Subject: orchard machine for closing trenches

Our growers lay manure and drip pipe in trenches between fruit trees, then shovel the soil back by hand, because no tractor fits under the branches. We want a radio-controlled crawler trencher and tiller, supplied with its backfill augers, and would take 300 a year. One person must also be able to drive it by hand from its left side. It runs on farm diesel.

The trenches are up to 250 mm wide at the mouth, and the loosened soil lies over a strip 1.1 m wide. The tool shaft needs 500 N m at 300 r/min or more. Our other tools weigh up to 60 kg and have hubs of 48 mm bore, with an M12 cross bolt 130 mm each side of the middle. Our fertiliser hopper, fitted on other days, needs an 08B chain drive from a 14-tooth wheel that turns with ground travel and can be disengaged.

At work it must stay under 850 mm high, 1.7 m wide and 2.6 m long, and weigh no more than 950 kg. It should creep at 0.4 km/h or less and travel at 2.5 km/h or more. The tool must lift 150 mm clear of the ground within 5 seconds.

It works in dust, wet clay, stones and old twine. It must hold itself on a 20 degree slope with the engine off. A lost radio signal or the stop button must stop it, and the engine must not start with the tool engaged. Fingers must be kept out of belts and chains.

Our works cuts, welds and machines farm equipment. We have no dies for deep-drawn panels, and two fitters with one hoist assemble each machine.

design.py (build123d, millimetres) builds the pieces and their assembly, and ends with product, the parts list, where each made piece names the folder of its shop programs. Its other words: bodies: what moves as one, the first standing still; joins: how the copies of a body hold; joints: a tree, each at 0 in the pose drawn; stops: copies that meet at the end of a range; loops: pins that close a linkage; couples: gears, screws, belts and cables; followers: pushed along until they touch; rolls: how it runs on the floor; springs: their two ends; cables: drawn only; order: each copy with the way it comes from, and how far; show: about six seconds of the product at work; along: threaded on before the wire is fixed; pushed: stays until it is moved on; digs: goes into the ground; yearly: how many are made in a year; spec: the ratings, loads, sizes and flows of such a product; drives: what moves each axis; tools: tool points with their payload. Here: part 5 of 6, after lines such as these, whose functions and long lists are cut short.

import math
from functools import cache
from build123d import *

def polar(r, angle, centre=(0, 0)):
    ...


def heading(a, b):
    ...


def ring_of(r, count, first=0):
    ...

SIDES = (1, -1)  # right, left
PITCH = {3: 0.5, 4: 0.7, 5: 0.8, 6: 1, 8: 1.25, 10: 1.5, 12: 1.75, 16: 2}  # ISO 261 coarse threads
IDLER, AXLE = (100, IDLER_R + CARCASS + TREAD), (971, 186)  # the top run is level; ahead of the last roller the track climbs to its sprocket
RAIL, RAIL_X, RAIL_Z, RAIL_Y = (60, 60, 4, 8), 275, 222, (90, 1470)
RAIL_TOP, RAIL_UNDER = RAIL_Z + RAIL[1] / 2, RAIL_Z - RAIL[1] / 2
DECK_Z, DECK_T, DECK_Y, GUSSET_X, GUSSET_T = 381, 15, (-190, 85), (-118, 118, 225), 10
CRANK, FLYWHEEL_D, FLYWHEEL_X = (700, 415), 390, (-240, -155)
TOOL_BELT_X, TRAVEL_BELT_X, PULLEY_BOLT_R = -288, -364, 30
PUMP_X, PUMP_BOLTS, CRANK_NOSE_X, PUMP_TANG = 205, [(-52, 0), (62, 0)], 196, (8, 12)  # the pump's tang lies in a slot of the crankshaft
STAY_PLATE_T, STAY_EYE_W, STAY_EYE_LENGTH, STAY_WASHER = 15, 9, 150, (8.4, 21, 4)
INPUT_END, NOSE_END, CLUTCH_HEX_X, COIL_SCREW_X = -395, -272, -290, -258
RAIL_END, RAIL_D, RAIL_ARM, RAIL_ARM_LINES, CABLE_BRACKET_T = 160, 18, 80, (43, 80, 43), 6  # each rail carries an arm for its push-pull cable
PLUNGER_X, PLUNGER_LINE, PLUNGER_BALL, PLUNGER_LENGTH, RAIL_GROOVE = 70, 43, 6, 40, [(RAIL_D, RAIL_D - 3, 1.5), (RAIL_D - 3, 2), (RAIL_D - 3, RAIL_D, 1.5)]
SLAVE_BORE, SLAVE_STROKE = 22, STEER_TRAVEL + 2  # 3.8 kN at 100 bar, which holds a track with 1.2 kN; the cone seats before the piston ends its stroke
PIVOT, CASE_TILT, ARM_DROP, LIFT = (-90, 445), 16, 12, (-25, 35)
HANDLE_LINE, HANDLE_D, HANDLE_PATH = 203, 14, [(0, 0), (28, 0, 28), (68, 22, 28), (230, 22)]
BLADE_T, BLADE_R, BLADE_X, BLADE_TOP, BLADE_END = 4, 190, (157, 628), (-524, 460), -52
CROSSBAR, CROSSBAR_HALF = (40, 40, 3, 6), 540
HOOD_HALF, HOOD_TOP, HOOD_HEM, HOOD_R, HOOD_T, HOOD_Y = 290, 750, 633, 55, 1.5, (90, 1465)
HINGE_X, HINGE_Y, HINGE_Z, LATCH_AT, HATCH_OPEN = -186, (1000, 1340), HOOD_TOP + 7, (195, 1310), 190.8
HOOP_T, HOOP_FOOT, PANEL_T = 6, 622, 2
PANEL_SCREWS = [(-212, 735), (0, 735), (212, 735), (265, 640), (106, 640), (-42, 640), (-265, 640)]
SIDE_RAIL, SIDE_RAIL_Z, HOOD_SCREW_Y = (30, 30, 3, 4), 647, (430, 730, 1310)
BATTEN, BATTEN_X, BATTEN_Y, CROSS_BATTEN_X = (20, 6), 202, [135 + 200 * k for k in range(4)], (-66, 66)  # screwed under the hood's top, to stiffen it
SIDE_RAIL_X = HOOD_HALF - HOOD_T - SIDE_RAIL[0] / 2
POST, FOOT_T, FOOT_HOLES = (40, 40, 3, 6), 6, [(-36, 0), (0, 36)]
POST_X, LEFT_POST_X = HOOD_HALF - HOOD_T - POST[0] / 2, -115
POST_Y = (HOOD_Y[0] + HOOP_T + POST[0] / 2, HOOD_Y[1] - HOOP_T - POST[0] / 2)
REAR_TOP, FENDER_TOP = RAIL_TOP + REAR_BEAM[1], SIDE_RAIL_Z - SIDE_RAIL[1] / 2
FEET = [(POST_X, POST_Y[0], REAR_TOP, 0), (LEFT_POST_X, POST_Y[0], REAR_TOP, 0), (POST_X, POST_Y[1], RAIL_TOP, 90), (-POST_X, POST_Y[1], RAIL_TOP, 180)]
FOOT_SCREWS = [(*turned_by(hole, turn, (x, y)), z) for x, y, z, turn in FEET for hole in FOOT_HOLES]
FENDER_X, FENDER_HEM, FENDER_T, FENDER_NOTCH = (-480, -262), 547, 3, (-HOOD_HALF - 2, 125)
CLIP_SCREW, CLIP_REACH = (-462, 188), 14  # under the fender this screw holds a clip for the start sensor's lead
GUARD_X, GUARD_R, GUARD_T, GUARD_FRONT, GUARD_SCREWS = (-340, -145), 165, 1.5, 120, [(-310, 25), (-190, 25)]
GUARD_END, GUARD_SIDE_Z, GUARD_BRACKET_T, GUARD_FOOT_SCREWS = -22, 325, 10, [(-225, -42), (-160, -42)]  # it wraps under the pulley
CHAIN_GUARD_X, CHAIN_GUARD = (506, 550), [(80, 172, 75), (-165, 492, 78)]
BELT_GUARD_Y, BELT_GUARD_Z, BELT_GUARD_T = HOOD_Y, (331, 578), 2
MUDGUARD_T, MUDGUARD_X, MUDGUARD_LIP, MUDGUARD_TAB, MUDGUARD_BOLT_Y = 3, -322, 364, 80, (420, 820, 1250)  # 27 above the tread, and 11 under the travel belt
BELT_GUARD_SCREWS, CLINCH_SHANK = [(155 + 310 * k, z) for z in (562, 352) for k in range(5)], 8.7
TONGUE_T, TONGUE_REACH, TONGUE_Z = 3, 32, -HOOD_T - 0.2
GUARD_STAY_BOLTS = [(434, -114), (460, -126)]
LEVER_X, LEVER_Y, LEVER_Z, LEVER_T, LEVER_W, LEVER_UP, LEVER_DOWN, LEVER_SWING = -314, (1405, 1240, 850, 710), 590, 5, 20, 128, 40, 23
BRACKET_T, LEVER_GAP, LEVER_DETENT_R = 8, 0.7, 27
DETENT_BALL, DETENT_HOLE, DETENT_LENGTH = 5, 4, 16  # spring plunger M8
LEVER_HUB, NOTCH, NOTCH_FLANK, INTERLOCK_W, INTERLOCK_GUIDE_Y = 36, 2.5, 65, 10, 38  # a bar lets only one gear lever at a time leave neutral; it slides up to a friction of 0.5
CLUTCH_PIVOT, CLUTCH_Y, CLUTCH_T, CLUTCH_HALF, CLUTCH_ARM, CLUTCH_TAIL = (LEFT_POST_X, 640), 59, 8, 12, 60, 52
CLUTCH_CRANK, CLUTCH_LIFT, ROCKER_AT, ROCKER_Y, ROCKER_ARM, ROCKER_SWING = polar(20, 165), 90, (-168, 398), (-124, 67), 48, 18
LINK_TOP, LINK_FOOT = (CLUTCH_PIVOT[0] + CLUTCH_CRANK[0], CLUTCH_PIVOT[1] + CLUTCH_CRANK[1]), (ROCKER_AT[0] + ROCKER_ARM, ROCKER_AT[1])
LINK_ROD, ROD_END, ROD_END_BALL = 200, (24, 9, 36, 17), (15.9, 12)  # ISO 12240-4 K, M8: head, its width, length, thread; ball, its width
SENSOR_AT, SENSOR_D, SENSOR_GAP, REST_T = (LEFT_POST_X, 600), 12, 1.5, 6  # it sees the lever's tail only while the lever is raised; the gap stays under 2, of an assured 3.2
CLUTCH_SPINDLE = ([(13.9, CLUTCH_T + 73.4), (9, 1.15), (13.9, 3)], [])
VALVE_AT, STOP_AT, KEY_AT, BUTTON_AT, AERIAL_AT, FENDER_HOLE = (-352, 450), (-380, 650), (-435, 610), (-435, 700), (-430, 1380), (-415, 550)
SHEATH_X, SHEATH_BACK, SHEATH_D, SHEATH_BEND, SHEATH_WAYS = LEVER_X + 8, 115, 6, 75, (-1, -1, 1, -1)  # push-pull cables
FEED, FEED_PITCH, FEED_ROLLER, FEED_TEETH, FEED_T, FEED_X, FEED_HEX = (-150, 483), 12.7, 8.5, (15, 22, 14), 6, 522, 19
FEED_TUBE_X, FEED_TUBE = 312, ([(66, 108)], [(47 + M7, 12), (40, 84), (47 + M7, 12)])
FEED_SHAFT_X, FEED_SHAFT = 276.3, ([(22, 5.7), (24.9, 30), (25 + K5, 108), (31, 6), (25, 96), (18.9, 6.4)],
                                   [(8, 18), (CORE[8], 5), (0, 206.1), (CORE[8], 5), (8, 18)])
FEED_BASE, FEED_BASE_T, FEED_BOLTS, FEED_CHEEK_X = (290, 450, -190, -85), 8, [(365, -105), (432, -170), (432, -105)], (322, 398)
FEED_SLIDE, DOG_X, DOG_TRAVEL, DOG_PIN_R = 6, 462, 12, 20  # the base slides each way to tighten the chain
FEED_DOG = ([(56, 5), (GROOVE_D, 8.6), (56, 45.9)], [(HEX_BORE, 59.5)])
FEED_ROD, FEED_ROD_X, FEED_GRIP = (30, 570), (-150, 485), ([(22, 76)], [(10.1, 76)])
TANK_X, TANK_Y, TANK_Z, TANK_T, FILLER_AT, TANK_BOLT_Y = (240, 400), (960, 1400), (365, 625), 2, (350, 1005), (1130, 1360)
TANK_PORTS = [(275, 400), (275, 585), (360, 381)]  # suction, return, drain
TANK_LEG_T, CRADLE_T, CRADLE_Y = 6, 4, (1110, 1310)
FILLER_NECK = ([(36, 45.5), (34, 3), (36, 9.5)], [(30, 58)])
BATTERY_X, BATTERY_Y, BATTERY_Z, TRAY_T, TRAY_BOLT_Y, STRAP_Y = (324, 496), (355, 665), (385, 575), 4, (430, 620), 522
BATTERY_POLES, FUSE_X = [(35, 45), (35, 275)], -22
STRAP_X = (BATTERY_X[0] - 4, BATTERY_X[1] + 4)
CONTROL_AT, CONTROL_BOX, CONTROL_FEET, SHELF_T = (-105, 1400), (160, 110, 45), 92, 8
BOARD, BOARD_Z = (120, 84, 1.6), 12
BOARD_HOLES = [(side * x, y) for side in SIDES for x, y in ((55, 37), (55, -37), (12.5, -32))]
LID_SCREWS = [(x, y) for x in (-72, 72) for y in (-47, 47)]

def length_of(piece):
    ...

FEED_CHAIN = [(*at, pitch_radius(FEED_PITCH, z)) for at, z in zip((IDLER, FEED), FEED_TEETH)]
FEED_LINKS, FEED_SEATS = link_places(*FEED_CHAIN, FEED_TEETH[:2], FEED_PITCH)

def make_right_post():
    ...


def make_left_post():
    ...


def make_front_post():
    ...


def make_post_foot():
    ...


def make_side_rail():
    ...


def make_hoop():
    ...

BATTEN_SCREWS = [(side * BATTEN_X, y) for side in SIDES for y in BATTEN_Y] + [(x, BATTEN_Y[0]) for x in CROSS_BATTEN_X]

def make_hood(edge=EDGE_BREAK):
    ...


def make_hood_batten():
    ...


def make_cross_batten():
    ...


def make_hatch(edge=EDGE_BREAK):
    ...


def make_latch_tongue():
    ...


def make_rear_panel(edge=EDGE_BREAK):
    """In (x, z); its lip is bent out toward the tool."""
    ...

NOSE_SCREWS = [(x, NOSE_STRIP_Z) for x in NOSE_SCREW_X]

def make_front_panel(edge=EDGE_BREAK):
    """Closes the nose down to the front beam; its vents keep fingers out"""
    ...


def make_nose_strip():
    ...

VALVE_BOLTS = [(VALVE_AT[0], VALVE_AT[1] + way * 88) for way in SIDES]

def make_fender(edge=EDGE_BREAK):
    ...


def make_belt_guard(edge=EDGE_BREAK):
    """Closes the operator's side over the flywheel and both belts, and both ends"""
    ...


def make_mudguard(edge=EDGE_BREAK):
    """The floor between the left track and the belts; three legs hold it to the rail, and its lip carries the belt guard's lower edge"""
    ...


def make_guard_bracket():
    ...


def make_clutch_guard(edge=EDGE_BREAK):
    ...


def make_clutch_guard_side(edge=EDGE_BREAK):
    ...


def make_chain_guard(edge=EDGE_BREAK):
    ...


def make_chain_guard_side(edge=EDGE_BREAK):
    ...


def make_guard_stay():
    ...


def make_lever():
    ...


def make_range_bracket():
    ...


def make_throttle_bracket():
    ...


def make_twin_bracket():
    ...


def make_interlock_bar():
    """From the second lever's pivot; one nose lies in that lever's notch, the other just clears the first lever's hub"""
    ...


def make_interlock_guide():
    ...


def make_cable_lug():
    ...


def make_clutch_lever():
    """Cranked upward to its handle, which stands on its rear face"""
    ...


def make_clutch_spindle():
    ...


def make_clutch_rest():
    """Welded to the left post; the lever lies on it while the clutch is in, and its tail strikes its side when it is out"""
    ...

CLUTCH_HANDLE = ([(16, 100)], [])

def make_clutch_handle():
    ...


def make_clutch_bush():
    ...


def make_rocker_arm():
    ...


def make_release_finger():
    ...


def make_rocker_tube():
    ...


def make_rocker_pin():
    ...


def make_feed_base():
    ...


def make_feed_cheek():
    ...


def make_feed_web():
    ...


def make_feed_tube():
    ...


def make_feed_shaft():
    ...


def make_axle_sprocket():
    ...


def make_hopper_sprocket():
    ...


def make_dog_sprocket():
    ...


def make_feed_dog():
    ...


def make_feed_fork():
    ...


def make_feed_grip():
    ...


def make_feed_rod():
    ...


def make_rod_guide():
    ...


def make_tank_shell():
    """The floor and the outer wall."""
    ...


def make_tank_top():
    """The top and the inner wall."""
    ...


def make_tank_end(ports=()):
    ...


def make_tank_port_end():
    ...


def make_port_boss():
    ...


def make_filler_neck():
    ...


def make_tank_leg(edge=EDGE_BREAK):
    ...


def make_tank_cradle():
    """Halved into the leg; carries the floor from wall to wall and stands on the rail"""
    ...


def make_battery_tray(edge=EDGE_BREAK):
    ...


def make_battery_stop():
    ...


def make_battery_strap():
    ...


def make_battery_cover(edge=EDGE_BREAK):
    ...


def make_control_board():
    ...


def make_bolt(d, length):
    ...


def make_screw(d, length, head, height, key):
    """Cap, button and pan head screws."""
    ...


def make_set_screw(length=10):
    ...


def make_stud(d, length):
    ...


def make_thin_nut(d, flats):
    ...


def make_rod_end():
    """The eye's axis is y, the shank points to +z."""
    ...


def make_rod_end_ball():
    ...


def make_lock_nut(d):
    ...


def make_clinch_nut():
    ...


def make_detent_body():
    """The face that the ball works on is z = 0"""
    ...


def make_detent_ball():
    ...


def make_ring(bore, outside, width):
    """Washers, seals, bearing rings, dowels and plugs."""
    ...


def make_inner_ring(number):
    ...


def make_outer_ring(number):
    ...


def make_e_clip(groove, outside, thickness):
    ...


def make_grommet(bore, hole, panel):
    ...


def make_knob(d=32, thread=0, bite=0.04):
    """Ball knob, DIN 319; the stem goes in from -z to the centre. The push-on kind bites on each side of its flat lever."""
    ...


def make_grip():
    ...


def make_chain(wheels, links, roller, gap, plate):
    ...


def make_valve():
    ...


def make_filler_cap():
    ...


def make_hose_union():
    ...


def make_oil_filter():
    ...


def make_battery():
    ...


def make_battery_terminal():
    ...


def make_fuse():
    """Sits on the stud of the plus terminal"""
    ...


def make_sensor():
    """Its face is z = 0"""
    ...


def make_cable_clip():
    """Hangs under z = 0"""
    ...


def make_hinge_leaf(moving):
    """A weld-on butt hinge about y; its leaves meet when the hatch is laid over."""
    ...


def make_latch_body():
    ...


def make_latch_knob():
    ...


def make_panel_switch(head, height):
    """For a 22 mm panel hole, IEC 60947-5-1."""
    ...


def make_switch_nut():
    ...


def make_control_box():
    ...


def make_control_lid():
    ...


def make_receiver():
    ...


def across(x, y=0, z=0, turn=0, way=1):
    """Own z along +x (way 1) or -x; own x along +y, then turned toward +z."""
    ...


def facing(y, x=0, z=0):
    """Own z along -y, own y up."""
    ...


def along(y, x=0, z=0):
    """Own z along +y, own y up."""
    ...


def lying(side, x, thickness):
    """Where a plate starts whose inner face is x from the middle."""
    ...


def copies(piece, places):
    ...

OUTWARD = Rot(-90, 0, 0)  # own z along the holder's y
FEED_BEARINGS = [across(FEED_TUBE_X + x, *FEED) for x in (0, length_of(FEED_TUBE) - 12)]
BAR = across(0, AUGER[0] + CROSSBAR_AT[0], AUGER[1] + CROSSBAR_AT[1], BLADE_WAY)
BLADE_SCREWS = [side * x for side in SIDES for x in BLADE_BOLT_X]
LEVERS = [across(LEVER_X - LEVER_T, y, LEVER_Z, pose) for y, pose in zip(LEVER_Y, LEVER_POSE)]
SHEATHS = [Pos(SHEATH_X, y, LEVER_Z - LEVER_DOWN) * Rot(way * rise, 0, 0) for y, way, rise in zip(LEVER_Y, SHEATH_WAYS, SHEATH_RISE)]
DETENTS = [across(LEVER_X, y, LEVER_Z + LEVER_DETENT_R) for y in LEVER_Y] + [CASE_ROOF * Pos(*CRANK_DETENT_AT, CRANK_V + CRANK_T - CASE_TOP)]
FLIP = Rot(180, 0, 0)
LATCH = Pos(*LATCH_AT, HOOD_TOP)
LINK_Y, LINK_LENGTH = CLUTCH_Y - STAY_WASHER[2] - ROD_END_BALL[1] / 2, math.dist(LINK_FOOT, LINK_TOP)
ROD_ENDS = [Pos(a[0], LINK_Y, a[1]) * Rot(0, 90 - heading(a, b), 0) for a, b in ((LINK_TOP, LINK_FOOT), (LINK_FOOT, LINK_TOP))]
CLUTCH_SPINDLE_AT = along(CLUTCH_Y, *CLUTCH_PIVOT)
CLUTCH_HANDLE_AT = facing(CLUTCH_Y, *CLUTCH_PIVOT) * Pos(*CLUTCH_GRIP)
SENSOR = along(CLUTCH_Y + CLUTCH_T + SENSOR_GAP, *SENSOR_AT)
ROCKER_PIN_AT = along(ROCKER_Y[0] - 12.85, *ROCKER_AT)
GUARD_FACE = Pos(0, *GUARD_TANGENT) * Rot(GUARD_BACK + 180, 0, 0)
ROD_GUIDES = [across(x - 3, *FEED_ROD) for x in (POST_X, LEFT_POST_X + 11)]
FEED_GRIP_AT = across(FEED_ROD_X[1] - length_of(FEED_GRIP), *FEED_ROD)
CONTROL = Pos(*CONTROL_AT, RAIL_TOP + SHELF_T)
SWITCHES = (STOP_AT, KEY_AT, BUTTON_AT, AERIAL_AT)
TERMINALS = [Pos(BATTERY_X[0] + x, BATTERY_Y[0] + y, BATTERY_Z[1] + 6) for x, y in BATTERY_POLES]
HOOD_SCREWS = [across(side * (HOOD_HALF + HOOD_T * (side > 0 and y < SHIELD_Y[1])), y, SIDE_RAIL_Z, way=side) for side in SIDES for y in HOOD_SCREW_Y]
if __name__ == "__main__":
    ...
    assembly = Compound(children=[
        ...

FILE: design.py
        *copies(make_bolt(10, 60), [BAR * Pos(0, -CROSSBAR[0] / 2 - BLADE_T, x) * Rot(90, 0, 0) for x in BLADE_SCREWS]),  # Plate bolt
        *copies(make_lock_nut(10), [BAR * Pos(0, CROSSBAR[0] / 2, x) * OUTWARD for x in BLADE_SCREWS]),  # Plate nut

        *copies(make_post_foot(), [Pos(x, y, z) * Rot(0, 0, turn) for x, y, z, turn in FEET]),  # Post foot
        *copies(make_bolt(8, 16), [Pos(x, y, z + FOOT_T) for x, y, z in FOOT_SCREWS]),  # Post bolt
        Pos(POST_X, POST_Y[0], REAR_TOP + FOOT_T) * make_right_post(),  # Right post-1
        Pos(LEFT_POST_X, POST_Y[0], REAR_TOP + FOOT_T) * make_left_post(),  # Left post-1
        *copies(make_front_post(), [Pos(side * POST_X, POST_Y[1], RAIL_TOP + FOOT_T) for side in SIDES]),  # Front post
        *copies(make_side_rail(), [along(HOOD_Y[0] + HOOP_T, side * SIDE_RAIL_X, SIDE_RAIL_Z) * Rot(0, 0, 180 * (side > 0)) for side in SIDES]),  # Side rail
        *copies(make_hoop(), [facing(HOOD_Y[0] + HOOP_T), facing(HOOD_Y[1])]),  # Hoop
        facing(HOOD_Y[1]) * make_nose_strip(),  # Nose strip-1
        Pos() * make_fender(),  # Fender-1
        Pos(0, 0, PIVOT[1] + GUARD_R - GUARD_T - GUARD_BRACKET_T) * make_guard_bracket(),  # Guard bracket-1
        across(LEFT_POST_X - CLUTCH_HALF - REST_T) * make_clutch_rest(),  # Clutch rest-1
        *copies(make_rod_guide(), ROD_GUIDES),  # Rod guide
        across(LEVER_X + LEVER_GAP, LEVER_Y[1], LEVER_Z) * make_twin_bracket(),  # Twin bracket-1
        across(LEVER_X + LEVER_GAP, LEVER_Y[2], LEVER_Z) * make_range_bracket(),  # Range bracket-1
        across(LEVER_X + LEVER_GAP, LEVER_Y[3], LEVER_Z) * make_throttle_bracket(),  # Throttle bracket-1
        *copies(make_interlock_guide(), [facing(y, LEVER_X + LEVER_GAP, LEVER_Z) for y in (LEVER_Y[0] - INTERLOCK_GUIDE_Y, LEVER_Y[1] + INTERLOCK_GUIDE_Y + 6)]),  # Interlock guide
        *copies(make_clinch_nut(), [across(FENDER_X[0] + FENDER_T, *at) for at in BELT_GUARD_SCREWS]),  # Guard nut
        Pos() * make_belt_guard(),  # Belt guard-1
        Pos() * make_mudguard(),  # Mudguard-1
        *copies(make_bolt(8, 16), [across(-RAIL_X - RAIL[0] / 2 - MUDGUARD_T, y, RAIL_Z, way=-1) for y in MUDGUARD_BOLT_Y]),  # Mudguard bolt
        *copies(make_screw(6, 12, 10.5, 3.3, 4), [across(FENDER_X[0] - BELT_GUARD_T, *at, way=-1) for at in BELT_GUARD_SCREWS]),  # Belt guard screw
        *copies(make_cable_lug(), [at * facing(way * (SHEATH_BACK + 3) + 3) for at, way in zip(SHEATHS, SHEATH_WAYS)]),  # Cable lug
        Pos() * make_hood(),  # Hood-1
        *copies(make_screw(6, 12, 10.5, 3.3, 4), HOOD_SCREWS),  # Hood screw
        *copies(make_hood_batten(), [Pos(side * BATTEN_X, 0, HOOD_TOP - HOOD_T - BATTEN[1]) * Rot(0, 0, 90) for side in SIDES]),  # Hood batten
        Pos(0, BATTEN_Y[0], HOOD_TOP - HOOD_T - BATTEN[1]) * make_cross_batten(),  # Cross batten-1
        *copies(make_screw(6, 8, 10.5, 3.3, 4), [Pos(*at, HOOD_TOP) for at in BATTEN_SCREWS]),  # Batten screw
        Pos(*CLIP_SCREW, FENDER_TOP) * make_screw(6, 16, 10.5, 3.3, 4),  # Clip screw-1
        Pos(*CLIP_SCREW, FENDER_TOP - FENDER_T) * make_cable_clip(),  # Cable clip-1
        Pos(*CLIP_SCREW, FENDER_TOP - FENDER_T - 1.6) * FLIP * make_lock_nut(6),  # Clip nut-1
        facing(HOOD_Y[0]) * make_rear_panel(),  # Rear panel-1
        facing(HOOD_Y[1] + PANEL_T) * make_front_panel(),  # Front panel-1
        *copies(make_screw(6, 8, 10.5, 3.3, 4), [facing(HOOD_Y[0] - PANEL_T, *at) for at in PANEL_SCREWS] + [along(HOOD_Y[1] + PANEL_T, *at) for at in PANEL_SCREWS + NOSE_SCREWS]),  # Panel screw
        Pos(0, 0, HOOD_TOP) * make_hatch(),  # Hatch-1
        *copies(make_hinge_leaf(False), [Pos(HINGE_X, y, HINGE_Z) for y in HINGE_Y]),  # Hinge pin leaf
        *copies(make_hinge_leaf(True), [Pos(HINGE_X, y, HINGE_Z) for y in HINGE_Y]),  # Hinge eye leaf
        LATCH * make_latch_body(),  # Latch body-1
        LATCH * make_latch_knob(),  # Latch knob-1
        LATCH * Pos(0, 0, TONGUE_Z - TONGUE_T) * make_latch_tongue(),  # Latch tongue-1
        LATCH * Pos(0, 0, TONGUE_Z - TONGUE_T) * FLIP * make_screw(6, 8, 10.5, 3.3, 4),  # Latch screw-1
        across(0, *PIVOT) * make_clutch_guard(),  # Clutch guard-1
        across(GUARD_X[0], *PIVOT) * make_clutch_guard_side(),  # Clutch guard side-1
        *copies(make_screw(6, 12, 10.5, 3.3, 4), [Pos(*at, PIVOT[1] + GUARD_R) for at in GUARD_SCREWS]
                + [Pos(*at, PIVOT[1] - GUARD_R) * FLIP for at in GUARD_FOOT_SCREWS]),  # Guard screw
        across(CHAIN_GUARD_X[0]) * make_chain_guard(),  # Chain guard-1
        across(CHAIN_GUARD_X[1] - GUARD_T) * make_chain_guard_side(),  # Chain guard side-1
        GUARD_FACE * make_guard_stay(),  # Guard stay-1
        *copies(make_bolt(6, 10), [GUARD_FACE * Pos(*at, 4) for at in GUARD_STAY_BOLTS]),  # Guard stay bolt

        *copies(make_lever(), LEVERS),  # Lever
        LEVERS[0] * Pos(0, LEVER_UP, LEVER_T / 2) * OUTWARD * make_knob(),  # Red knob-1
        *copies(make_knob(), [at * Pos(0, LEVER_UP, LEVER_T / 2) * OUTWARD for at in LEVERS[1:]]),  # Black knob
        *copies(make_ring(8.4, 15, 0.5), [across(LEVER_X + 0.1, y, LEVER_Z) for y in LEVER_Y]),  # Lever wave washer
        *copies(make_bolt(8, 25), [across(LEVER_X - LEVER_T, y, LEVER_Z, way=-1) for y in LEVER_Y]),  # Lever bolt
        *copies(make_lock_nut(8), [across(LEVER_X + LEVER_GAP + BRACKET_T, y, LEVER_Z) for y in LEVER_Y]),  # Lever nut
        *copies(make_detent_body(), DETENTS),  # Detent body
        *copies(make_detent_ball(), DETENTS),  # Detent ball
        across(LEVER_X - LEVER_T, LEVER_Y[1], LEVER_Z) * make_interlock_bar(),  # Interlock bar-1
        facing(CLUTCH_Y + CLUTCH_T, *CLUTCH_PIVOT) * make_clutch_lever(),  # Clutch lever-1
        CLUTCH_SPINDLE_AT * make_clutch_spindle(),  # Clutch spindle-1
        CLUTCH_SPINDLE_AT * Pos(0, 0, CLUTCH_SPINDLE[0][0][1] + 0.05) * make_e_clip(9, 18.5, 1.1),  # Spindle clip-1
        CLUTCH_HANDLE_AT * make_clutch_handle(),  # Clutch handle-1
        CLUTCH_HANDLE_AT * Pos(0, 0, length_of(CLUTCH_HANDLE) - 80) * make_grip(),  # Clutch grip-1
        CLUTCH_SPINDLE_AT * Pos(0, 0, CLUTCH_T + 0.2) * make_clutch_bush(),  # Clutch bush-1
        SENSOR * make_sensor(),  # Start sensor-1
        *copies(make_thin_nut(SENSOR_D, 17), [along(POST_Y[0] + lying(way, POST[0] / 2, 4), *SENSOR_AT) for way in SIDES]),  # Sensor nut
        ROD_ENDS[1] * Pos(0, 0, (LINK_LENGTH + LINK_ROD) / 2) * make_stud(8, LINK_ROD),  # Clutch link-1
        *copies(make_rod_end(), ROD_ENDS),  # Rod end
        *copies(make_rod_end_ball(), ROD_ENDS),  # Rod end ball
        *copies(make_thin_nut(8, 13), [at * Pos(0, 0, ROD_END[2]) for at in ROD_ENDS]),  # Link nut
        *copies(make_ring(*STAY_WASHER), [facing(CLUTCH_Y, *at) for at in (LINK_TOP, LINK_FOOT)]),  # Link washer
        *copies(make_bolt(8, 25), [facing(LINK_Y - ROD_END_BALL[1] / 2, *at) for at in (LINK_TOP, LINK_FOOT)]),  # Link bolt
        along(ROCKER_Y[0], *ROCKER_AT) * make_rocker_tube(),  # Rocker tube-1
        facing(CLUTCH_Y + CLUTCH_T, *ROCKER_AT) * make_rocker_arm(),  # Rocker arm-1
        *copies(make_release_finger(), [facing(PIVOT[0] + 3 + way * 25, *ROCKER_AT) for way in SIDES]),  # Release finger
        ROCKER_PIN_AT * make_rocker_pin(),  # Rocker pin-1

        *copies(make_e_clip(9, 18.5, 1.1), [ROCKER_PIN_AT * Pos(0, 0, z) for z in (3.05, 212.55)]),  # Rocker clip

        Pos(0, 0, DECK_Z) * make_feed_base(),  # Feed base-1
        *copies(make_ring(10.5, 20, 2), [Pos(*at, DECK_Z + FEED_BASE_T) for at in FEED_BOLTS]),  # Feed washer
        *copies(make_bolt(10, 25), [Pos(*at, DECK_Z + FEED_BASE_T + 2) for at in FEED_BOLTS]),  # Feed bolt
        *copies(make_feed_cheek(), [across(x, *FEED) for x in FEED_CHEEK_X]),  # Feed cheek
        facing(FEED[0] - 31, FEED_CHEEK_X[0] + 8, FEED[1]) * make_feed_web(),  # Feed web-1
        across(FEED_TUBE_X, *FEED) * make_feed_tube(),  # Feed tube-1
        *copies(make_inner_ring(6005), FEED_BEARINGS),  # Feed bearing inner
        *copies(make_outer_ring(6005), FEED_BEARINGS),  # Feed bearing outer
        across(FEED_SHAFT_X, *FEED) * make_feed_shaft(),  # Feed shaft-1
        across(FEED_SHAFT_X - 0.3, *FEED) * make_hopper_sprocket(),  # Hopper sprocket-1
        across(FEED_X + 0.2, *FEED) * make_dog_sprocket(),  # Dog sprocket-1
        across(FEED_X, *IDLER) * make_axle_sprocket(),  # Axle sprocket-1
        across(FEED_X + FEED_T / 2) * make_chain(FEED_CHAIN, FEED_LINKS, FEED_ROLLER, 7.8, 4),  # Feed chain-1
        across(DOG_X, *FEED) * make_feed_dog(),  # Feed dog-1
        *copies(make_ring(0, 8, 24), [across(DOG_X + length_of(FEED_DOG) - 18, *FEED) * Pos(*at) for at in ring_of(DOG_PIN_R, 2)]),  # Dog pin
        across(DOG_X + 5.3, *FEED, heading(FEED, FEED_ROD)) * make_feed_fork(),  # Feed fork-1
        FEED_GRIP_AT * make_feed_grip(),  # Feed grip-1
        FEED_GRIP_AT * Pos(0, 15, 30) * OUTWARD * make_set_screw(),  # Grip set screw-1
        across(FEED_ROD_X[0], *FEED_ROD) * make_feed_rod(),  # Feed rod-1
        across(FEED_ROD_X[0], *FEED_ROD, way=-1) * make_knob(30, 10),  # Feed knob-1
        *copies(make_grommet(9.8, 15, 6), [at * Pos(0, 0, -2) for at in ROD_GUIDES]),  # Rod grommet

        facing(TANK_Y[1] - TANK_T) * make_tank_shell(),  # Tank shell-1
        facing(TANK_Y[1]) * make_tank_end(),  # Tank end-1
        facing(TANK_Y[0] + TANK_T) * make_tank_port_end(),  # Tank port end-1
        facing(TANK_Y[1] - TANK_T) * make_tank_top(),  # Tank top-1
        *copies(make_port_boss(), [facing(TANK_Y[0], *at) for at in TANK_PORTS]),  # Port boss
        facing(TANK_Y[0] - 14, *TANK_PORTS[0]) * make_hose_union(),  # Hose union-1
        facing(TANK_Y[0] - 14, *TANK_PORTS[1]) * make_oil_filter(),  # Oil filter-1
        facing(TANK_Y[0] - 14, *TANK_PORTS[2]) * make_bolt(16, 12),  # Drain plug-1
        Pos(*FILLER_AT, TANK_Z[1]) * make_filler_neck(),  # Filler neck-1
        Pos(*FILLER_AT, TANK_Z[1] + length_of(FILLER_NECK) - 16) * make_filler_cap(),  # Filler cap-1
        across(RAIL_X + RAIL[0] / 2) * make_tank_leg(),  # Tank leg-1
        *copies(make_tank_cradle(), [facing(y) for y in CRADLE_Y]),  # Tank cradle
        *copies(make_bolt(8, 16), [across(RAIL_X + RAIL[0] / 2 + TANK_LEG_T, y, RAIL_Z) for y in TANK_BOLT_Y]),  # Tank bolt
        Pos(*VALVE_AT, FENDER_TOP) * make_valve(),  # Valve-1
        *copies(make_bolt(8, 25), [Pos(*at, FENDER_TOP + 10) for at in VALVE_BOLTS]),  # Valve bolt
        *copies(make_lock_nut(8), [Pos(*at, FENDER_TOP - FENDER_T) * FLIP for at in VALVE_BOLTS]),  # Valve nut
        Pos() * make_battery_tray(),  # Battery tray-1
        *copies(make_bolt(8, 16), [across(RAIL_X + RAIL[0] / 2 + TRAY_T, y, RAIL_Z) for y in TRAY_BOLT_Y]),  # Tray bolt
        Pos(BATTERY_X[0], BATTERY_Y[0], BATTERY_Z[0]) * make_battery(),  # Battery-1
        *copies(make_battery_terminal(), TERMINALS),  # Battery terminal
        TERMINALS[0] * Pos(FUSE_X, 0, 12) * make_fuse(),  # Fuse-1
        *copies(make_lock_nut(6), [at * Pos(FUSE_X, 0, z) for at, z in zip(TERMINALS, (24, 12))]),  # Terminal nut
        Pos(0, STRAP_Y, BATTERY_Z[1]) * make_battery_strap(),  # Battery strap-1
        *copies(make_stud(6, 220), [Pos(x, STRAP_Y, BATTERY_Z[1] + 14) for x in STRAP_X]),  # Strap stud
        *copies(make_lock_nut(6), [Pos(x, STRAP_Y, BATTERY_Z[1] + 4) for x in STRAP_X] + [Pos(x, STRAP_Y, BATTERY_Z[0] - TRAY_T) * FLIP for x in STRAP_X]),  # Strap nut
        *copies(make_battery_stop(), [facing(y, z=BATTERY_Z[0]) for y in (BATTERY_Y[0] - 0.5, BATTERY_Y[1] + 3.5)]
                + [across(x, BATTERY_Y[0] - BATTERY_X[0] - 6, BATTERY_Z[0]) for x in (BATTERY_X[0] - 3.5, BATTERY_X[1] + 0.5)]),  # Battery stop
        Pos() * make_battery_cover(),  # Battery cover-1
        Pos(*STOP_AT, FENDER_TOP) * make_panel_switch(40, 16),  # Stop button-1
        Pos(*KEY_AT, FENDER_TOP) * make_panel_switch(22, 6),  # Key switch-1
        Pos(*BUTTON_AT, FENDER_TOP) * make_panel_switch(24, 3),  # Travel button-1
        Pos(*AERIAL_AT, FENDER_TOP) * make_panel_switch(48, 12),  # Aerial-1
        *copies(make_switch_nut(), [Pos(*at, FENDER_TOP - FENDER_T - 5) for at in SWITCHES]),  # Switch nut
        Pos(*FENDER_HOLE, FENDER_TOP - FENDER_T - 2) * make_grommet(7, 12, FENDER_T),  # Cable grommet-1
        CONTROL * make_control_box(),  # Control box-1
        *copies(make_bolt(6, 12), [CONTROL * Pos(*at, 4) for at in ring_of(CONTROL_FEET, 2)]),  # Control box bolt
        CONTROL * Pos(0, 0, BOARD_Z) * make_control_board(),  # Control board-1
        *copies(make_screw(3, 8, 5.5, 3, 2.5), [CONTROL * Pos(*at, BOARD_Z + BOARD[2]) for at in BOARD_HOLES]),  # Board screw
        CONTROL * Pos(0, 0, CONTROL_BOX[2]) * make_control_lid(),  # Control lid-1
        *copies(make_screw(4, 12, 7, 4, 3), [CONTROL * Pos(*at, CONTROL_BOX[2] + 4) for at in LID_SCREWS]),  # Lid screw
        CONTROL * Pos(0, 0, CONTROL_BOX[2] + 4) * make_receiver(),  # Receiver-1
    ])


# ---- The product
def n(name, first, last=None):
    """Names of copies: 1 to first, or first to last."""
    return [f"{name}-{k}" for k in (range(first, last + 1) if last else range(1, first + 1))]


def one(*names):
    return [f"{name}-1" for name in names]


def thread(d, a, b, male=False, pitch=None):
    return {"male": male, "d": d, "pitch": pitch or PITCH[d], "from": list(a), "to": list(b)}


S235, S355, DC01, C45, GEAR_STEEL, SHAFT_STEEL = ("mild steel S235", "structural steel S355", "steel DC01", "steel C45",
                                                  "case-hardening steel 16MnCr5", "alloy steel 42CrMo4")
GREEN, BLACK, CREAM, GREY, ZINC = "#1c9a38 paint", "#1b1c1f paint", "#ecebc4 paint", "#3a414e paint", "zinc steel"
MADE = {
    (S235, GREEN): ["Right rail", "Left rail", "Cross member", "Outrigger", "Rear beam", "Front beam", "Beam plate", "Engine bearer", "Gusset", "Outer gusset", "Gusset web", "Ram lug", "Gearbox stay",
                    "Axle saddle", "Control shelf", "Guard foot", "Nose strip", "Clutch rest", "Clutch bush", "Tensioner post", "Draw lug",
                    "Beam sleeve", "Axle pad", "Engine sleeve", "Crossbar sleeve",
                    "Thread boss", "Small thread boss", "Crossbar", "Crossbar stay", "Post foot", "Right post", "Left post", "Front post",
                    "Side rail", "Hoop", "Fender", "Guard bracket", "Rod guide", "Range bracket", "Throttle bracket", "Twin bracket", "Interlock guide", "Cable lug"],
    (S355, GREEN): ["Right backing plate", "Left backing plate", "Lower bar", "Lower bar lug"],
    (S235, BLACK): ["Track beam", "Inner plate", "Outer plate", "Tension lug", "Right deck", "Left deck", "Rocker lug", "Guard lug", "Track guide",
                    "Yoke bridge", "Tank shell", "Tank end", "Tank port end", "Tank top", "Port boss", "Filler neck", "Tank leg", "Tank cradle", "Battery tray", "Battery stop", "Battery strap",
                    "Cable bracket", "Hood batten", "Cross batten"],
    (S355, BLACK): ["Idler disc", "Feed axle", "Idler shaft", "Right yoke arm", "Left yoke arm", "Axle tube", "Nose tube", "Belly plate", "Belly rib"],
    (S235, GREY): ["Turret plate", "Turret", "Arm flange", "Flange rib", "Right arm side", "Left arm side", "Arm band", "Arm boss", "Stay spacer", "Dust cup", "Auger tube", "Right flight", "Left flight",
                   "Feed base", "Feed cheek", "Feed web", "Feed tube", "Feed fork", "Feed grip"],
    (S355, GREY): ["Auger hub", "Lug boss"],
    (DC01, GREEN): ["Hood", "Rear panel", "Front panel", "Hatch", "Belt guard", "Mudguard"],
    (DC01, CREAM): ["Clutch guard", "Clutch guard side", "Chain guard", "Chain guard side", "Guard stay", "Battery cover"],
    (S235, ZINC): ["End washer", "Small end washer", "U bolt", "Rocker tube", "Rocker arm", "Release finger",
                   "Rocker pin", "Feed rod", "Latch tongue"],
    (S355, ZINC): ["Hub washer", "Tensioner block", "Shift spindle", "Shift handle", "Lever", "Interlock bar", "Clutch lever", "Clutch spindle", "Clutch handle", "Rail arm"],
    (S355, "steel"): ["First rail", "Top rail", "Range rail", "Steering rail", "Short fork", "Long fork", "Steering fork", "Shift crank", "Trunnion", "Counter spacer", "Foot spacer",
                      "Thrust ring", "Short spacer", "Middle spacer", "Long spacer", "Range spacer"],
    (C45, "steel"): ["Roller axle", "Ram pin", "Top sprocket", "Foot sprocket", "Feed shaft", "Hopper sprocket", "Dog sprocket", "Axle sprocket", "Feed dog"],
    (C45, BLACK): ["Roller", "Foot housing", "Sprocket hub"],
    ("wear steel 450 HB", BLACK): ["Track sprocket"],
    ("wear steel 450 HB", "steel"): ["Chain shoe"],
    ("wear steel 450 HB", "#8c7a62 paint"): ["Skid"],
    (GEAR_STEEL, "steel"): ["First wheel", "Second wheel", "Third wheel", "High wheel", "Range shaft", "First slider", "Top slider", "Range slider", "Reverse gear", "Reverse pin",
                            "Centre wheel", "Steering sleeve", "Bull gear", "Tool pinion", "Tool idler", "Tool idler pin", "Tool wheel"],
    (SHAFT_STEEL, "steel"): ["Input shaft", "Change shaft", "Steering shaft", "Half shaft", "Tool input shaft", "Tool countershaft", "Tool shaft"],
    ("cast iron", "#34363a paint"): ["Right case", "Left case", "Tool case", "Tool cover", "Pillow block", "Engine pulley"],
    ("phosphor bronze", "bronze"): ["Brake ring", "Pillow bush"],
    ("spring steel", "blackened steel"): ["Steering spring"],
    ("FR4", "green"): ["Control board"],
}
LOCKED, HIGH_TENSILE = (f", {grade}, precoated with thread lock" for grade in (8.8, 10.9))  # the coat also seals the screws that reach into oil
STANDARD = {
    "ISO4017 M6x10" + LOCKED: ["Guard stay bolt"], "ISO4017 M6x16" + LOCKED: ["Turret bolt", "Rail arm bolt"],
    "ISO4017 M8x16" + LOCKED: ["Post bolt", "Tank bolt", "Tray bolt", "Mudguard bolt"], "ISO4017 M8x20" + LOCKED: ["Steering cylinder bolt", "Small end bolt", "Foot bolt", "Belly bolt"],
    "ISO4017 M8x25" + LOCKED: ["Pump bolt", "Cover bolt", "Link bolt"], "ISO4017 M8x30" + LOCKED: ["Skid bolt"], "ISO4017 M8x35" + LOCKED: ["Case bolt"],
    "ISO4017 M8x45" + LOCKED: ["Stay bolt"], "ISO4017 M8x40" + LOCKED: ["Bracket bolt"], "ISO4017 M8x80" + LOCKED: ["Brake bolt"], "ISO4017 M10x20" + LOCKED: ["Guide bolt"],
    "ISO4017 M10x25" + LOCKED: ["Flange bolt", "Feed bolt", "Crossbar bolt"], "ISO4762 M10x25" + LOCKED: ["Flange screw"],
    "ISO4017 M10x30" + LOCKED: ["Yoke bolt"], "ISO4017 M12x25" + LOCKED: ["Roller bolt", "End bolt"], "ISO4017 M12x35" + LOCKED: ["Pillow bolt", "Pulley bolt"],
    "ISO4017 M16x35" + LOCKED: ["Hub bolt"], "ISO4017 M16x100": ["Tensioner bolt"], "ISO4017 M10x140 with nylon patch": ["Draw bolt"],
    "ISO4017 M10x35" + HIGH_TENSILE: ["Sprocket bolt"], "ISO4017 M16x30" + HIGH_TENSILE: ["Lug bolt"], "ISO7089 M16": ["Lug washer"],
    "ISO4017 M8x25": ["Lever bolt", "Valve bolt"], "ROD M8x200": ["Clutch link"], "ISO4035 M8": ["Link nut"], "ISO4017 M10x60": ["Plate bolt"], "ISO4017 M10x90": ["Beam bolt"],
    "ISO4017 M10x70 with thread sealant": ["Shoe screw"], "ISO4032 M10": ["Shoe nut"], "ISO4017 M12x80": ["Engine bolt", "Auger bolt"], "ISO4017 M16x20 with thread sealant": ["Oil plug"],
    "ROD M6x220": ["Strap stud"], "ROD M16x170": ["Tension screw"], "ISO4032 M16": ["Tension nut"], "CLINCH M6": ["Guard nut"],
    "ISO7040 M6": ["Strap nut", "Terminal nut", "Clip nut"], "ISO7040 M8": ["Lever nut", "Valve nut", "Stay nut"], "ISO7040 M10": ["Plate nut", "Beam nut"],
    "ISO7040 M12": ["U bolt nut", "Engine nut", "Auger nut"],
    "ISO7380 M6x8 with thread lock": ["Panel screw", "Latch screw", "Batten screw"], "ISO7380 M6x16": ["Clip screw"], "ISO7380 M6x12 with thread lock": ["Hood screw", "Guard screw", "Belt guard screw"],
    "ISO4017 M6x12 with nylon patch": ["Control box bolt"], "ISO4762 M3x8": ["Board screw"], "ISO4762 M4x12": ["Lid screw"],
    "ISO4026 M6x10 with thread lock": ["Grip set screw"], "ISO4026 M6x16 with thread lock": ["Coil set screw"],
    "ISO7089 M8": ["Belly washer"], "ISO7089 M10": ["Feed washer"], "ISO7089 M12": ["Engine washer"], "DIN137 M8": ["Lever wave washer"],
    "ISO2338 6x32": ["Crank pin"], "ISO2338 8x20": ["Case dowel"], "ISO2338 8x24": ["Dog pin"], "ISO2338 12x40": ["Shift pin"],
    "DIN6799 9": ["Rocker clip", "Spindle clip"], "ORING 13.5x2.5": ["Turret seal"],
    "BEARING 6204": ["Shaft bearing inner", "Shaft bearing outer"],  # open, in the gearbox's oil
}
DIESEL = "single-cylinder water-cooled diesel engine 20.6 kW 2200 rpm, 12 V starter with relay, 20 A generator and fused regulator, radiator, tank, silencer, air cleaner"
MAGNET_CLUTCH = "electromagnetic clutch pulley 12 V 48 W, 250 x 3B, 100 N m"
SPRING_BRAKE = "spring-applied brake 12 V 50 W, 60 N m, IP65, hub for a 17 hexagon"
PLUNGER, PUMP = "spring plunger M10 x 40 with 6 mm ball, 45 to 90 N, with thread sealant", "hydraulic gear pump 3 cm3, 160 bar, tang drive"
HEAVY_WASHER = ("heavy washer DIN 7349 8.4 x 21 x 4", "steel", ZINC, 9)
ROSE_JOINT, JOCKEY = "rod end ISO 12240-4 K, female M8, PTFE lined", "flat idler pulley 140 x 58 on two sealed ball bearings, hub for M16"
DISC_CLUTCH = "dry twin-disc clutch pulley 280 x 3B, 250 N m, with release bearing, 11 mm at 400 N"
DETENT, QUARTER_TURN = "spring plunger M8 x 16 with 5 mm ball, 36 to 60 N, with thread lock", "snap-in quarter-turn latch 16 with detent and knob 36"
RAM, SLAVE = "hydraulic cylinder, bore 50, rod 28, stroke 215, 100 bar", "single-acting hydraulic cylinder, bore 22, stroke 16, 100 bar"
HINGE, ENCLOSURE = "weld-on butt hinge 60", "IP65 enclosure 160 x 110 x 49 with five M16 glands"
SWITCH_THREAD = [thread(22, (0, 0, 0), (0, 0, -12), True, 1.5)]
RING_SHARES = (("inner", 0.4), ("outer", 0.6))
BOUGHT = {  # name: (what it is sold as, material, finish, grams, threads)
    "Engine": (DIESEL, "cast iron", "#3b2422 paint", 122000), "Flywheel": (DIESEL, "cast iron", BLACK, 52000, [thread(12, (*at, FLYWHEEL_X[0]), (*at, FLYWHEEL_X[0] + 25)) for at in ring_of(PULLEY_BOLT_R, 3)]),
    "Gear cover": (DIESEL, "aluminium", "aluminium", 6000, [thread(8, (PUMP_X, *at), (PUMP_X - 15, *at)) for at in PUMP_BOLTS]),
    "Rocker cover": (DIESEL, "aluminium", BLACK, 1200), "Radiator": (DIESEL, "aluminium", BLACK, 9000), "Radiator cap": (DIESEL, "steel", CREAM, 150),
    "Fuel tank": (DIESEL, "steel", "#a3231d paint", 4000), "Silencer": (DIESEL, "steel", BLACK, 3000), "Intake pipe": (DIESEL, "aluminium", "aluminium", 500),
    "Air cleaner": (DIESEL, "steel", BLACK, 2200), "Generator": (DIESEL, "steel", "blackened steel", 1800), "Regulator": (DIESEL, "aluminium", "aluminium", 200),
    "Clutch coil": (MAGNET_CLUTCH, "steel", "blackened steel", 1900, [thread(6, (0, 50, COIL_SCREW_X), (0, 35, COIL_SCREW_X))]),
    "Travel clutch": (MAGNET_CLUTCH, "steel", ZINC, 3200), "Travel pulley": (MAGNET_CLUTCH, "steel", BLACK, 6000),
    "Brake body": (SPRING_BRAKE, "steel", BLACK, 7200), "Brake rotor": (SPRING_BRAKE, "steel", "steel", 700),
    "Tool clutch": (DISC_CLUTCH, "cast iron", BLACK, 15000), "Release bearing": (DISC_CLUTCH, "steel", "steel", 350),
    "Tensioner pulley": (JOCKEY, "steel", BLACK, 1700), "Tensioner hub": (JOCKEY, "steel", ZINC, 420),
    "Ram barrel": (RAM, "steel", BLACK, 4200), "Ram rod": (RAM, "steel", "chrome", 2600),
    "Steering cylinder": (SLAVE, "steel", BLACK, 350), "Steering piston": (SLAVE, "steel", "chrome", 50, [thread(6, (0, 0, SLAVE_STROKE), (0, 0, SLAVE_STROKE - 10), True)]),
    "Oil pump": (PUMP, "aluminium", "aluminium", 1300), "Pump shaft": (PUMP, "steel", "steel", 100),
    "Valve": ("three-section hydraulic valve, hand levers and 12 V 24 W solenoids, holding valve, relief 100 bar", "cast iron", BLACK, 6500),
    "Hose union": ("hydraulic hose union M16 x 1.5", "steel", ZINC, 50, [thread(16, (0, 0, 0), (0, 0, -12), True, 1.5)]),
    "Drain plug": ("hexagon plug M16 x 1.5 with thread sealant", "steel", ZINC, 55, [thread(16, (0, 0, 0), (0, 0, -12), True, 1.5)]),
    "Grease nipple": ("grease nipple DIN 71412 M6", "steel", ZINC, 3, [thread(6, (0, 0, 0), (0, 0, -5.5), True)]),
    "Oil filter": ("in-line hydraulic return filter 25 um, 20 l/min, M16 x 1.5", "aluminium", BLACK, 280, [thread(16, (0, 0, 0), (0, 0, -12), True, 1.5)]),
    "Stay eye bolt": ("eye bolt DIN 444 M8 x 150, 8.8", "steel", ZINC, 65, [thread(8, (0, -50, STAY_EYE_W / 2), (0, -STAY_EYE_LENGTH, STAY_EYE_W / 2), True)]),
    "Stay washer": HEAVY_WASHER, "Link washer": HEAVY_WASHER, "Circlip": ("circlip DIN 471 25 x 1.2", "spring steel", "blackened steel", 2),
    "Rod end": (ROSE_JOINT, "steel", ZINC, 38, [thread(8, (0, 0, ROD_END[2]), (0, 0, ROD_END[2] - ROD_END[3]))]), "Rod end ball": (ROSE_JOINT, "steel", "chrome", 9),
    "Plunger body": (PLUNGER, "steel", "blackened steel", 18, [thread(10, (0, 0, RAIL_D / 2 + 0.6 + PLUNGER_LENGTH), (0, 0, RAIL_D / 2 + 0.6), True)]), "Plunger ball": (PLUNGER, "steel", "steel", 0.9),
    "Needle bearing": ("drawn-cup needle bearing HK2030", "steel", "steel", 35), "Reverse bearing": ("drawn-cup needle bearing HK2020", "steel", "steel", 24),
    "Hub key": ("parallel key DIN 6885 A 10 x 8 x 32", "steel", "steel", 19),
    "Detent body": (DETENT, "steel", "blackened steel", 4, [thread(8, (0, 0, LEVER_GAP + DETENT_LENGTH), (0, 0, LEVER_GAP), True)]), "Detent ball": (DETENT, "steel", "steel", 0.5),
    "Rail seal": ("rod seal with wiper 12 x 20 x 5 NBR", "rubber NBR", "black rubber", 2),
    "Filler cap": ("push-on filler breather cap 36", "PA6", "black plastic", 90),
    "Breather": ("gearbox breather plug M12", "brass", "#d9d2a0 paint", 110, [thread(12, (0, 0, 0), (0, 0, -6), True)]),
    "Track": ("rubber track 180 x 72 x 34", "rubber", "black rubber", 21000),
    "Tool belt": ("banded cogged V-belt 3/BX, 2290 long", "rubber", "black rubber", 1600), "Travel belt": ("banded cogged V-belt 3/BX, 1420 long", "rubber", "black rubber", 1050),
    "Tool chain": ("roller chain 20B-1, 40 links", "steel", "blackened steel", 4700), "Feed chain": ("roller chain 08B-1, 84 links", "steel", "blackened steel", 730),
    **{f"{name} bearing {ring}": (f"ball bearing {number}-2RS", "steel", "steel", grams * share) for name, number, grams in
       (("Roller", 6204, 105), ("Idler", 6005, 80), ("Feed", 6005, 80), ("Axle", 6007, 150), ("Trunnion", 6007, 150), ("Counter", 6207, 290), ("Foot", 6310, 1070), ("Nose", 6205, 130))
       for ring, share in RING_SHARES},
    **{f"Steering bearing {ring}": ("ball bearing 6206", "steel", "steel", 200 * share) for ring, share in RING_SHARES},
    **{f"Pulley bearing {ring}": ("double-row roller bearing NNF 5007, sealed, 35 x 62 x 36", "steel", "steel", 450 * share) for ring, share in RING_SHARES},
    **{f"{name} seal": (f"double-lip shaft seal {size} NBR", "rubber NBR", "black rubber", 25) for name, size in
       (("Nose", "25 x 52 x 10"), ("Axle", "42 x 62 x 10"), ("Trunnion", "35 x 58 x 10"), ("Foot", "50 x 72 x 10"),
        ("Range", "20 x 35 x 7"), ("Roller", "20 x 47 x 7"), ("Idler", "25 x 37 x 5"))},
    "Trunnion cap": ("end cap seal 58 x 4 NBR", "rubber NBR", "black rubber", 20), "Idler cap": ("end cap seal 37 x 5 NBR", "rubber NBR", "black rubber", 10),
    "Steering cap": ("end cap seal 47 x 7 NBR", "rubber NBR", "black rubber", 18),
    "Idler felt": ("greased felt sealing washer 31.5 x 52 x 2", "felt", "grey felt", 1), "Foot felt": ("greased felt sealing washer 100 x 125 x 4", "felt", "grey felt", 6),
    "Rod grommet": ("rubber grommet 10 x 15 x 6", "rubber EPDM", "black rubber", 3), "Clutch grip": ("rubber handle grip 16", "rubber", "black rubber", 25),
    "Shift knob": ("ball knob 34, M14", "bakelite", "#b0302a plastic", 25, [thread(HANDLE_D, (0, 0, -15), (0, 0, 0), pitch=2)]),
    "Feed knob": ("ball knob DIN 319 M10", "bakelite", "black plastic", 18, [thread(10, (0, 0, -14), (0, 0, 0))]),
    "Red knob": ("push-on ball knob 32, red", "PA6", "#b0302a plastic", 20), "Black knob": ("push-on ball knob 32, black", "PA6", "black plastic", 20),
    "Hinge pin leaf": (HINGE, "steel", GREEN, 70), "Hinge eye leaf": (HINGE, "steel", GREEN, 45),
    "Latch body": (QUARTER_TURN, "PA6", "#1c9a38 plastic", 4),
    "Latch knob": (QUARTER_TURN, "zinc", GREEN, 35, [thread(6, (0, 0, TONGUE_Z - TONGUE_T), (0, 0, TONGUE_Z - TONGUE_T + 10))]),
    "Battery": ("lead-acid starter battery 12 V 90 Ah", "PP", "#2a2c2e plastic", 22000), "Battery terminal": ("battery terminal clamp for 25 mm2, with M6 stud", "brass", "brass", 75, [thread(6, (FUSE_X, 0, 34), (FUSE_X, 0, 12), True)]),
    "Stop button": ("latching emergency stop button 22 mm, 16 A", "PA6", "red plastic", 70, SWITCH_THREAD),
    "Key switch": ("key switch 22 mm, off-run-start, 12 V 30 A", "zinc", "chrome", 110, SWITCH_THREAD),
    "Switch nut": ("panel nut M22 x 1.5", "brass", "chrome", 8, [thread(22, (0, 0, 0), (0, 0, 5), pitch=1.5)]),
    "Travel button": ("momentary push button 22 mm, IP67", "PA6", "black plastic", 30, SWITCH_THREAD),
    "Aerial": ("puck aerial 433 MHz for a 22 mm hole, IP67", "ASA", "black plastic", 50, SWITCH_THREAD),
    "Start sensor": ("inductive proximity switch M12 x 1 x 80, three-wire PNP normally open, 4 mm, 6 to 30 V, 200 mA", "stainless steel", "steel", 45, [thread(SENSOR_D, (0, 0, 0), (0, 0, 80), True, 1)]),
    "Sensor nut": ("thin nut M12 x 1", "brass", "chrome", 5, [thread(SENSOR_D, (0, 0, 0), (0, 0, 4), pitch=1)]),
    "Cable clip": ("rubber-lined P-clip 4 x 12, for M6", "steel", ZINC, 4),
    "Fuse": ("cube fuse 20 A for a battery terminal's M6 stud", "PA6", "black plastic", 12), "Cable grommet": ("rubber grommet 7 x 12 x 3", "rubber EPDM", "black rubber", 2),
    "Control box": (ENCLOSURE, "PC", "grey plastic", 260, [thread(3, (*at, BOARD_Z), (*at, 4)) for at in BOARD_HOLES] + [thread(4, (*at, CONTROL_BOX[2]), (*at, CONTROL_BOX[2] - 12)) for at in LID_SCREWS]),
    "Control lid": (ENCLOSURE + ", lid", "PC", "grey plastic", 80), "Receiver": ("radio receiver 433 MHz 5 V, serial output with fail-safe, aerial socket; sold with its hand transmitter", "ABS", "black plastic", 60),
}
PIECES = {name: {"folder": name.lower().replace(" ", "_"), "material": material, "finish": finish} for (material, finish), names in MADE.items() for name in names}
PIECES |= {name: {"bought": sold} for sold, names in STANDARD.items() for name in names}
for name in ("Panel screw", "Hood screw", "Batten screw", "Clip screw", "Plate bolt", "Crossbar bolt", "Feed bolt"):
    PIECES[name]["finish"] = ZINC
PIECES |= {name: dict(zip(("bought", "material", "finish", "grams", "threads"), facts)) for name, facts in BOUGHT.items()}

X, Y, Z = Vector(1, 0, 0), Vector(0, 1, 0), Vector(0, 0, 1)
HANDS = tuple(zip((1, 2), SIDES, ("right", "left")))  # copy number, side, word


def slant(angle):
    return Vector(0, *polar(1, angle))


def spot(place, *point):
    return list((place * Pos(*point)).position)


def each(k, *names):
    return [f"{name}-{k}" for name in names]


def of(name, *numbers):
    return [f"{name}-{k}" for k in numbers]


def bearing(name, *numbers):
    return of(f"{name} bearing inner", *numbers) + of(f"{name} bearing outer", *numbers)


U, V = slant(CASE_TILT), slant(CASE_TILT + 90)  # along and across the tool gearbox
AUGERS = [*n("Auger hub", 2), *n("Auger tube", 2), *n("Right flight", 3), *n("Left flight", 3)]
BACKING = [*one("Crossbar", "Right backing plate", "Left backing plate"), *n("Crossbar stay", 2), *n("Crossbar sleeve", 6), *n("Crossbar bolt", 4),
           *n("Plate bolt", 6), *n("Plate nut", 6)]
LOWER_BLADE = ["Lower bar-1", *n("Lower bar lug", 2), *n("Lug washer", 4), *n("Lug bolt", 4)]
ARM_SIDES = one("Right arm side", "Left arm side")
ARM_FOOT = [*one("Arm band", "Skid", "Tool chain", "Chain shoe", "Shoe screw", "Shoe nut"), *ARM_SIDES, *n("Arm boss", 3), "Stay spacer-1", *n("Lug boss", 4), *n("Foot housing", 2),
            *n("Foot bearing outer", 2), *n("Foot seal", 2), *n("Foot bolt", 10), *n("Skid bolt", 2)]
KNOBS, LEVER_NAMES = ["Red knob-1", *n("Black knob", 3)], ("first", "top", "range", "throttle")
SHIFT_FORKS, SHIFT_BARS = [*n("Short fork", 2), "Long fork-1"], one("First rail", "Top rail", "Range rail")
BODIES = {
    "frame": ["Right rail-1"],
    **{f"roller {k}": [f"Roller-{k}", *of("Roller bearing outer", 2 * k - 1, 2 * k), *of("Roller seal", 2 * k - 1, 2 * k)] for k in range(1, 11)},
    "right idler": [*one("Feed axle", "Axle sprocket"), *n("Idler disc", 2), *n("Idler bearing inner", 2), *n("Idler felt", 2), *each(4, "Small end washer", "Small end bolt")],
    "left idler": ["Idler shaft-1", *n("Idler disc", 3, 4), *n("Idler bearing inner", 3, 4), *n("Idler felt", 3, 4)],
    **{f"{hand} sprocket": [*each(k, "Half shaft", "Bull gear", "End washer", "End bolt", "Track sprocket", "Sprocket hub", "Hub key", "Hub washer", "Hub bolt"),
                            *n("Sprocket bolt", 6 * k - 5, 6 * k), *of("Axle bearing inner", 2 * k - 1, 2 * k)] for k, side, hand in HANDS},
    **{f"{hand} sleeve": [f"Steering sleeve-{k}"] for k, side, hand in HANDS},
    **{f"{hand} steering rail": each(k, "Steering rail", "Steering fork", "Steering piston") for k, side, hand in HANDS},
    "steering shaft": [*one("Steering shaft", "Centre wheel"), *n("Steering bearing inner", 2)],
    "range shaft": [*one("Range shaft", "High wheel", "Range spacer", "Short spacer", "Brake rotor"), "First wheel-2", *n("Shaft bearing inner", 2)],
    "change shaft": [*one("Change shaft", "First wheel", "Second wheel", "Third wheel", "Thrust ring", "Middle spacer", "Long spacer"), *n("Circlip", 2), *n("Shaft bearing inner", 3, 4)],
    "input shaft": [*one("Input shaft", "Travel clutch", "Small end washer", "Small end bolt"), "Shaft bearing inner-5", *n("Nose bearing inner", 2)],
    "first slider": ["First slider-1"], "top slider": ["Top slider-1"], "range slider": ["Range slider-1"], "reverse gear": ["Reverse gear-1", *n("Reverse bearing", 2)],
    **{f"{name} rail": [f"{name.title()} rail-1", fork, *each(k + 1, "Rail arm", "Rail arm bolt")] for k, (name, fork) in enumerate(zip(LEVER_NAMES, SHIFT_FORKS))},
    **{f"{name} plunger": [f"Plunger ball-{k + 1}"] for k, name in enumerate(LEVER_NAMES[:3])},
    **{f"{name} lever": [f"Lever-{k + 1}", KNOBS[k]] for k, name in enumerate(LEVER_NAMES)},
    **{f"{name} detent": [f"Detent ball-{k + 1}"] for k, name in enumerate((*LEVER_NAMES, "tool"))}, "interlock": ["Interlock bar-1"],
    "travel pulley": ["Travel pulley-1"], "tensioner": ["Tensioner pulley-1"],
    "flywheel": [*one("Flywheel", "Engine pulley", "Pump shaft"), *n("Pulley bolt", 3)],
    "arm": [*one("Tool case", "Tool cover", "Trunnion seal", "Trunnion cap", "Turret plate", "Turret", "Breather", "Arm flange", "Tool idler pin"), "Detent body-5", "Oil plug-3", *n("Cover bolt", 12),
            *n("Case dowel", 3, 4), *n("Trunnion", 2), *one("Trunnion bearing outer", "Pulley bearing outer"), *n("Counter bearing outer", 2), *n("Turret bolt", 4),
            *n("Flange bolt", 3), *n("Flange screw", 4), *n("Flange rib", 2), *ARM_FOOT, *BACKING, *LOWER_BLADE],
    "tool input": [*one("Tool input shaft", "Tool clutch", "Trunnion bearing inner", "Pulley bearing inner"), *each(3, "End washer", "End bolt")],
    "tool pinion": ["Tool pinion-1"], "tool idler": one("Tool idler", "Needle bearing"), "release bearing": ["Release bearing-1"],
    "countershaft": [*one("Tool countershaft", "Tool wheel", "Top sprocket", "Counter spacer"), *n("Counter bearing inner", 2)],
    "auger": [*one("Tool shaft", "Foot sprocket"), *n("Foot spacer", 2), *n("Foot bearing inner", 2), *n("Dust cup", 2), *n("Foot felt", 2), *n("Auger bolt", 2), *n("Auger nut", 2), *AUGERS],
    "tool shifter": one("Shift spindle", "Turret seal", "Shift crank", "Shift pin", "Crank pin", "Shift handle", "Shift knob"),
    "ram barrel": ["Ram barrel-1"], "ram rod": ["Ram rod-1", "Ram pin-2", *each(3, "Small end washer", "Small end bolt")],
    "clutch lever": one("Clutch lever", "Clutch spindle", "Spindle clip", "Clutch handle", "Clutch grip", "Rod end ball", "Link washer", "Link bolt"),
    "clutch link": ["Clutch link-1", *n("Rod end", 2), *n("Link nut", 2)],
    "rocker": [*one("Rocker tube", "Rocker arm"), *n("Release finger", 2), *each(2, "Rod end ball", "Link washer", "Link bolt")],
    "feed shaft": [*one("Feed shaft", "Hopper sprocket", "Dog sprocket"), *n("Feed bearing inner", 2), *n("Small end washer", 5, 6), *n("Small end bolt", 5, 6)],
    "feed dog": ["Feed dog-1", *n("Dog pin", 2)],
    "feed rod": one("Feed rod", "Feed fork", "Feed grip", "Grip set screw", "Feed knob"),
    "hatch": [*one("Hatch", "Latch body"), *n("Hinge eye leaf", 2)], "latch": one("Latch knob", "Latch tongue", "Latch screw"),
}


def joined(how, first, *others):
    return [[first, other, how] for other in others]


def paired(how, firsts, others):
    return [[a, b, how] for a, b in zip(firsts, others)]


def twice(names):
    return [name for name in names for _ in SIDES]


CASES, RAILS = one("Right case", "Left case"), one("Right rail", "Left rail")
POSTS = [*one("Right post", "Left post"), *n("Front post", 2)]
LEVER_BRACKETS = one("Twin bracket", "Range bracket", "Throttle bracket")
# The flat faces of both gearboxes, the turret plate, the arm flange and the foot housings also get a liquid gasket, which is no join here
JOINS = [
    *(join for k, side, hand in HANDS for join in (
        *joined("weld", RAILS[k - 1], *n("Cross member", 2), f"Outrigger-{k}", "Rear beam-1", *of("Beam sleeve", 2 * k - 1, 2 * k), *of("Axle saddle", 2 * k - 1, 2 * k)),
        *joined("weld", f"Axle pad-{k}", *of("Axle saddle", 2 * k - 1, 2 * k)), *joined("weld", "Belly plate-1", f"Belly rib-{k}"),
        *joined("weld", f"Inner plate-{k}", *n("Cross member", 2), *each(k, "Outrigger", "Track beam")),
        *joined("weld", f"Track beam-{k}", *each(k, "Outer plate", "Tension lug")),
        *joined("weld", f"Engine bearer-{k}", *n("Cross member", 2), *of("Engine sleeve", 2 * k - 1, 2 * k)),
        *joined("weld", f"Side rail-{k}", *n("Hoop", 2), f"Front post-{k}", *n("Small thread boss", 3 * k - 2, 3 * k)),
        *joined("weld", f"Auger tube-{k}", f"Auger hub-{k}", *n(f"{hand.title()} flight", 3)),
        *joined("weld", ARM_SIDES[k - 1], "Arm band-1", "Arm flange-1", f"Arm boss-{k}", *of("Lug boss", 2 * k - 1, 2 * k)),
        *joined("weld", f"Flange rib-{k}", "Arm band-1", "Arm flange-1"),
        *joined("weld", f"Feed cheek-{k}", "Feed base-1", "Feed tube-1"),
        *joined("press", CASES[k - 1], *each(k, "Axle tube", "Brake ring", "Steering bearing outer", "Steering cap"), *n("Rail seal", 4 * k - 3, 4 * k)),
        *joined("press", f"Axle tube-{k}", f"Axle seal-{k}", *of("Axle bearing outer", 2 * k - 1, 2 * k)),
        *joined("press", f"Half shaft-{k}", *of("Axle bearing inner", 2 * k - 1, 2 * k)),
        *joined("press", f"Foot housing-{k}", f"Foot seal-{k}"),
        *joined("press", *each(k, "Pillow block", "Pillow bush")),
        *paired("press", each(k, "Right yoke arm", "Left yoke arm"), of("Idler bearing outer", 2 * k - 1, 2 * k)))),
    *joined("weld", RAILS[0], *of("Thread boss", 5, 9, 10, 11, 12)), *joined("weld", RAILS[1], *of("Thread boss", 8, 15, 16, 17), "Tensioner post-1"),
    *joined("weld", "Tensioner post-1", "Draw lug-1"),
    *joined("weld", "Rear beam-1", *n("Gusset", 3), "Outer gusset-1", *n("Thread boss", 4)), *joined("weld", "Left deck-1", *one("Gusset", "Outer gusset"), *n("Rocker lug", 2)),
    *(join for web in n("Gusset web", 2) for join in joined("weld", web, *one("Gusset", "Outer gusset"))),
    *joined("weld", "Gusset-1", "Guard foot-1"), *joined("weld", "Cross member-2", *n("Thread boss", 13, 14)), *joined("weld", "Arm band-1", "Arm boss-3", "Stay spacer-1"),
    *joined("weld", "Lower bar-1", *n("Lower bar lug", 2), *one("Right backing plate", "Left backing plate")), *joined("weld", "Nose strip-1", *n("Front post", 2)),
    *joined("weld", "Right deck-1", *n("Gusset", 2, 3), "Guard lug-1"), *joined("weld", "Cross member-1", *n("Ram lug", 2)),
    *joined("weld", "Front beam-1", *one("Gearbox stay", "Control shelf"), *n("Beam plate", 2), *n("Thread boss", 6, 7)),
    *paired("weld", twice(one("Feed axle", "Idler shaft")), n("Idler disc", 4)),
    *paired("weld", SHIFT_BARS + n("Steering rail", 2), SHIFT_FORKS + n("Steering fork", 2)),
    *paired("weld", one("Turret plate", "Shift spindle", "Clutch lever", "Feed grip", "Feed base", "Clutch guard", "Chain guard", "Chain guard"),
            one("Turret", "Shift handle", "Clutch handle", "Feed fork", "Feed web", "Clutch guard side", "Chain guard side", "Guard stay")),
    *joined("weld", "Crossbar-1", *n("Crossbar stay", 2), *n("Crossbar sleeve", 6)), *joined("weld", "Rocker tube-1", "Rocker arm-1", *n("Release finger", 2)),
    *paired("weld", POSTS, n("Post foot", 4)), *paired("weld", POSTS, n("Rod guide", 2)),
    *joined("weld", "Right post-1", "Side rail-1"), *joined("weld", "Left post-1", *one("Hoop", "Guard bracket", "Clutch rest", "Clutch bush")), *joined("weld", "Clutch lever-1", "Clutch spindle-1"),
    *joined("weld", "Fender-1", "Side rail-2", *LEVER_BRACKETS), *joined("press", "Fender-1", *n("Guard nut", 5)), *joined("press", "Mudguard-1", *n("Guard nut", 6, 10)),
    *joined("weld", "Twin bracket-1", *n("Cable lug", 2), *n("Interlock guide", 2)), *paired("weld", LEVER_BRACKETS[1:], n("Cable lug", 3, 4)),
    *joined("weld", "Hood-1", *n("Hinge pin leaf", 2)), *joined("weld", "Hatch-1", *n("Hinge eye leaf", 2)),
    *joined("weld", "Tank shell-1", *one("Tank end", "Tank port end", "Tank top", "Tank leg"), *n("Tank cradle", 2)), *joined("weld", "Tank leg-1", *n("Tank cradle", 2)),
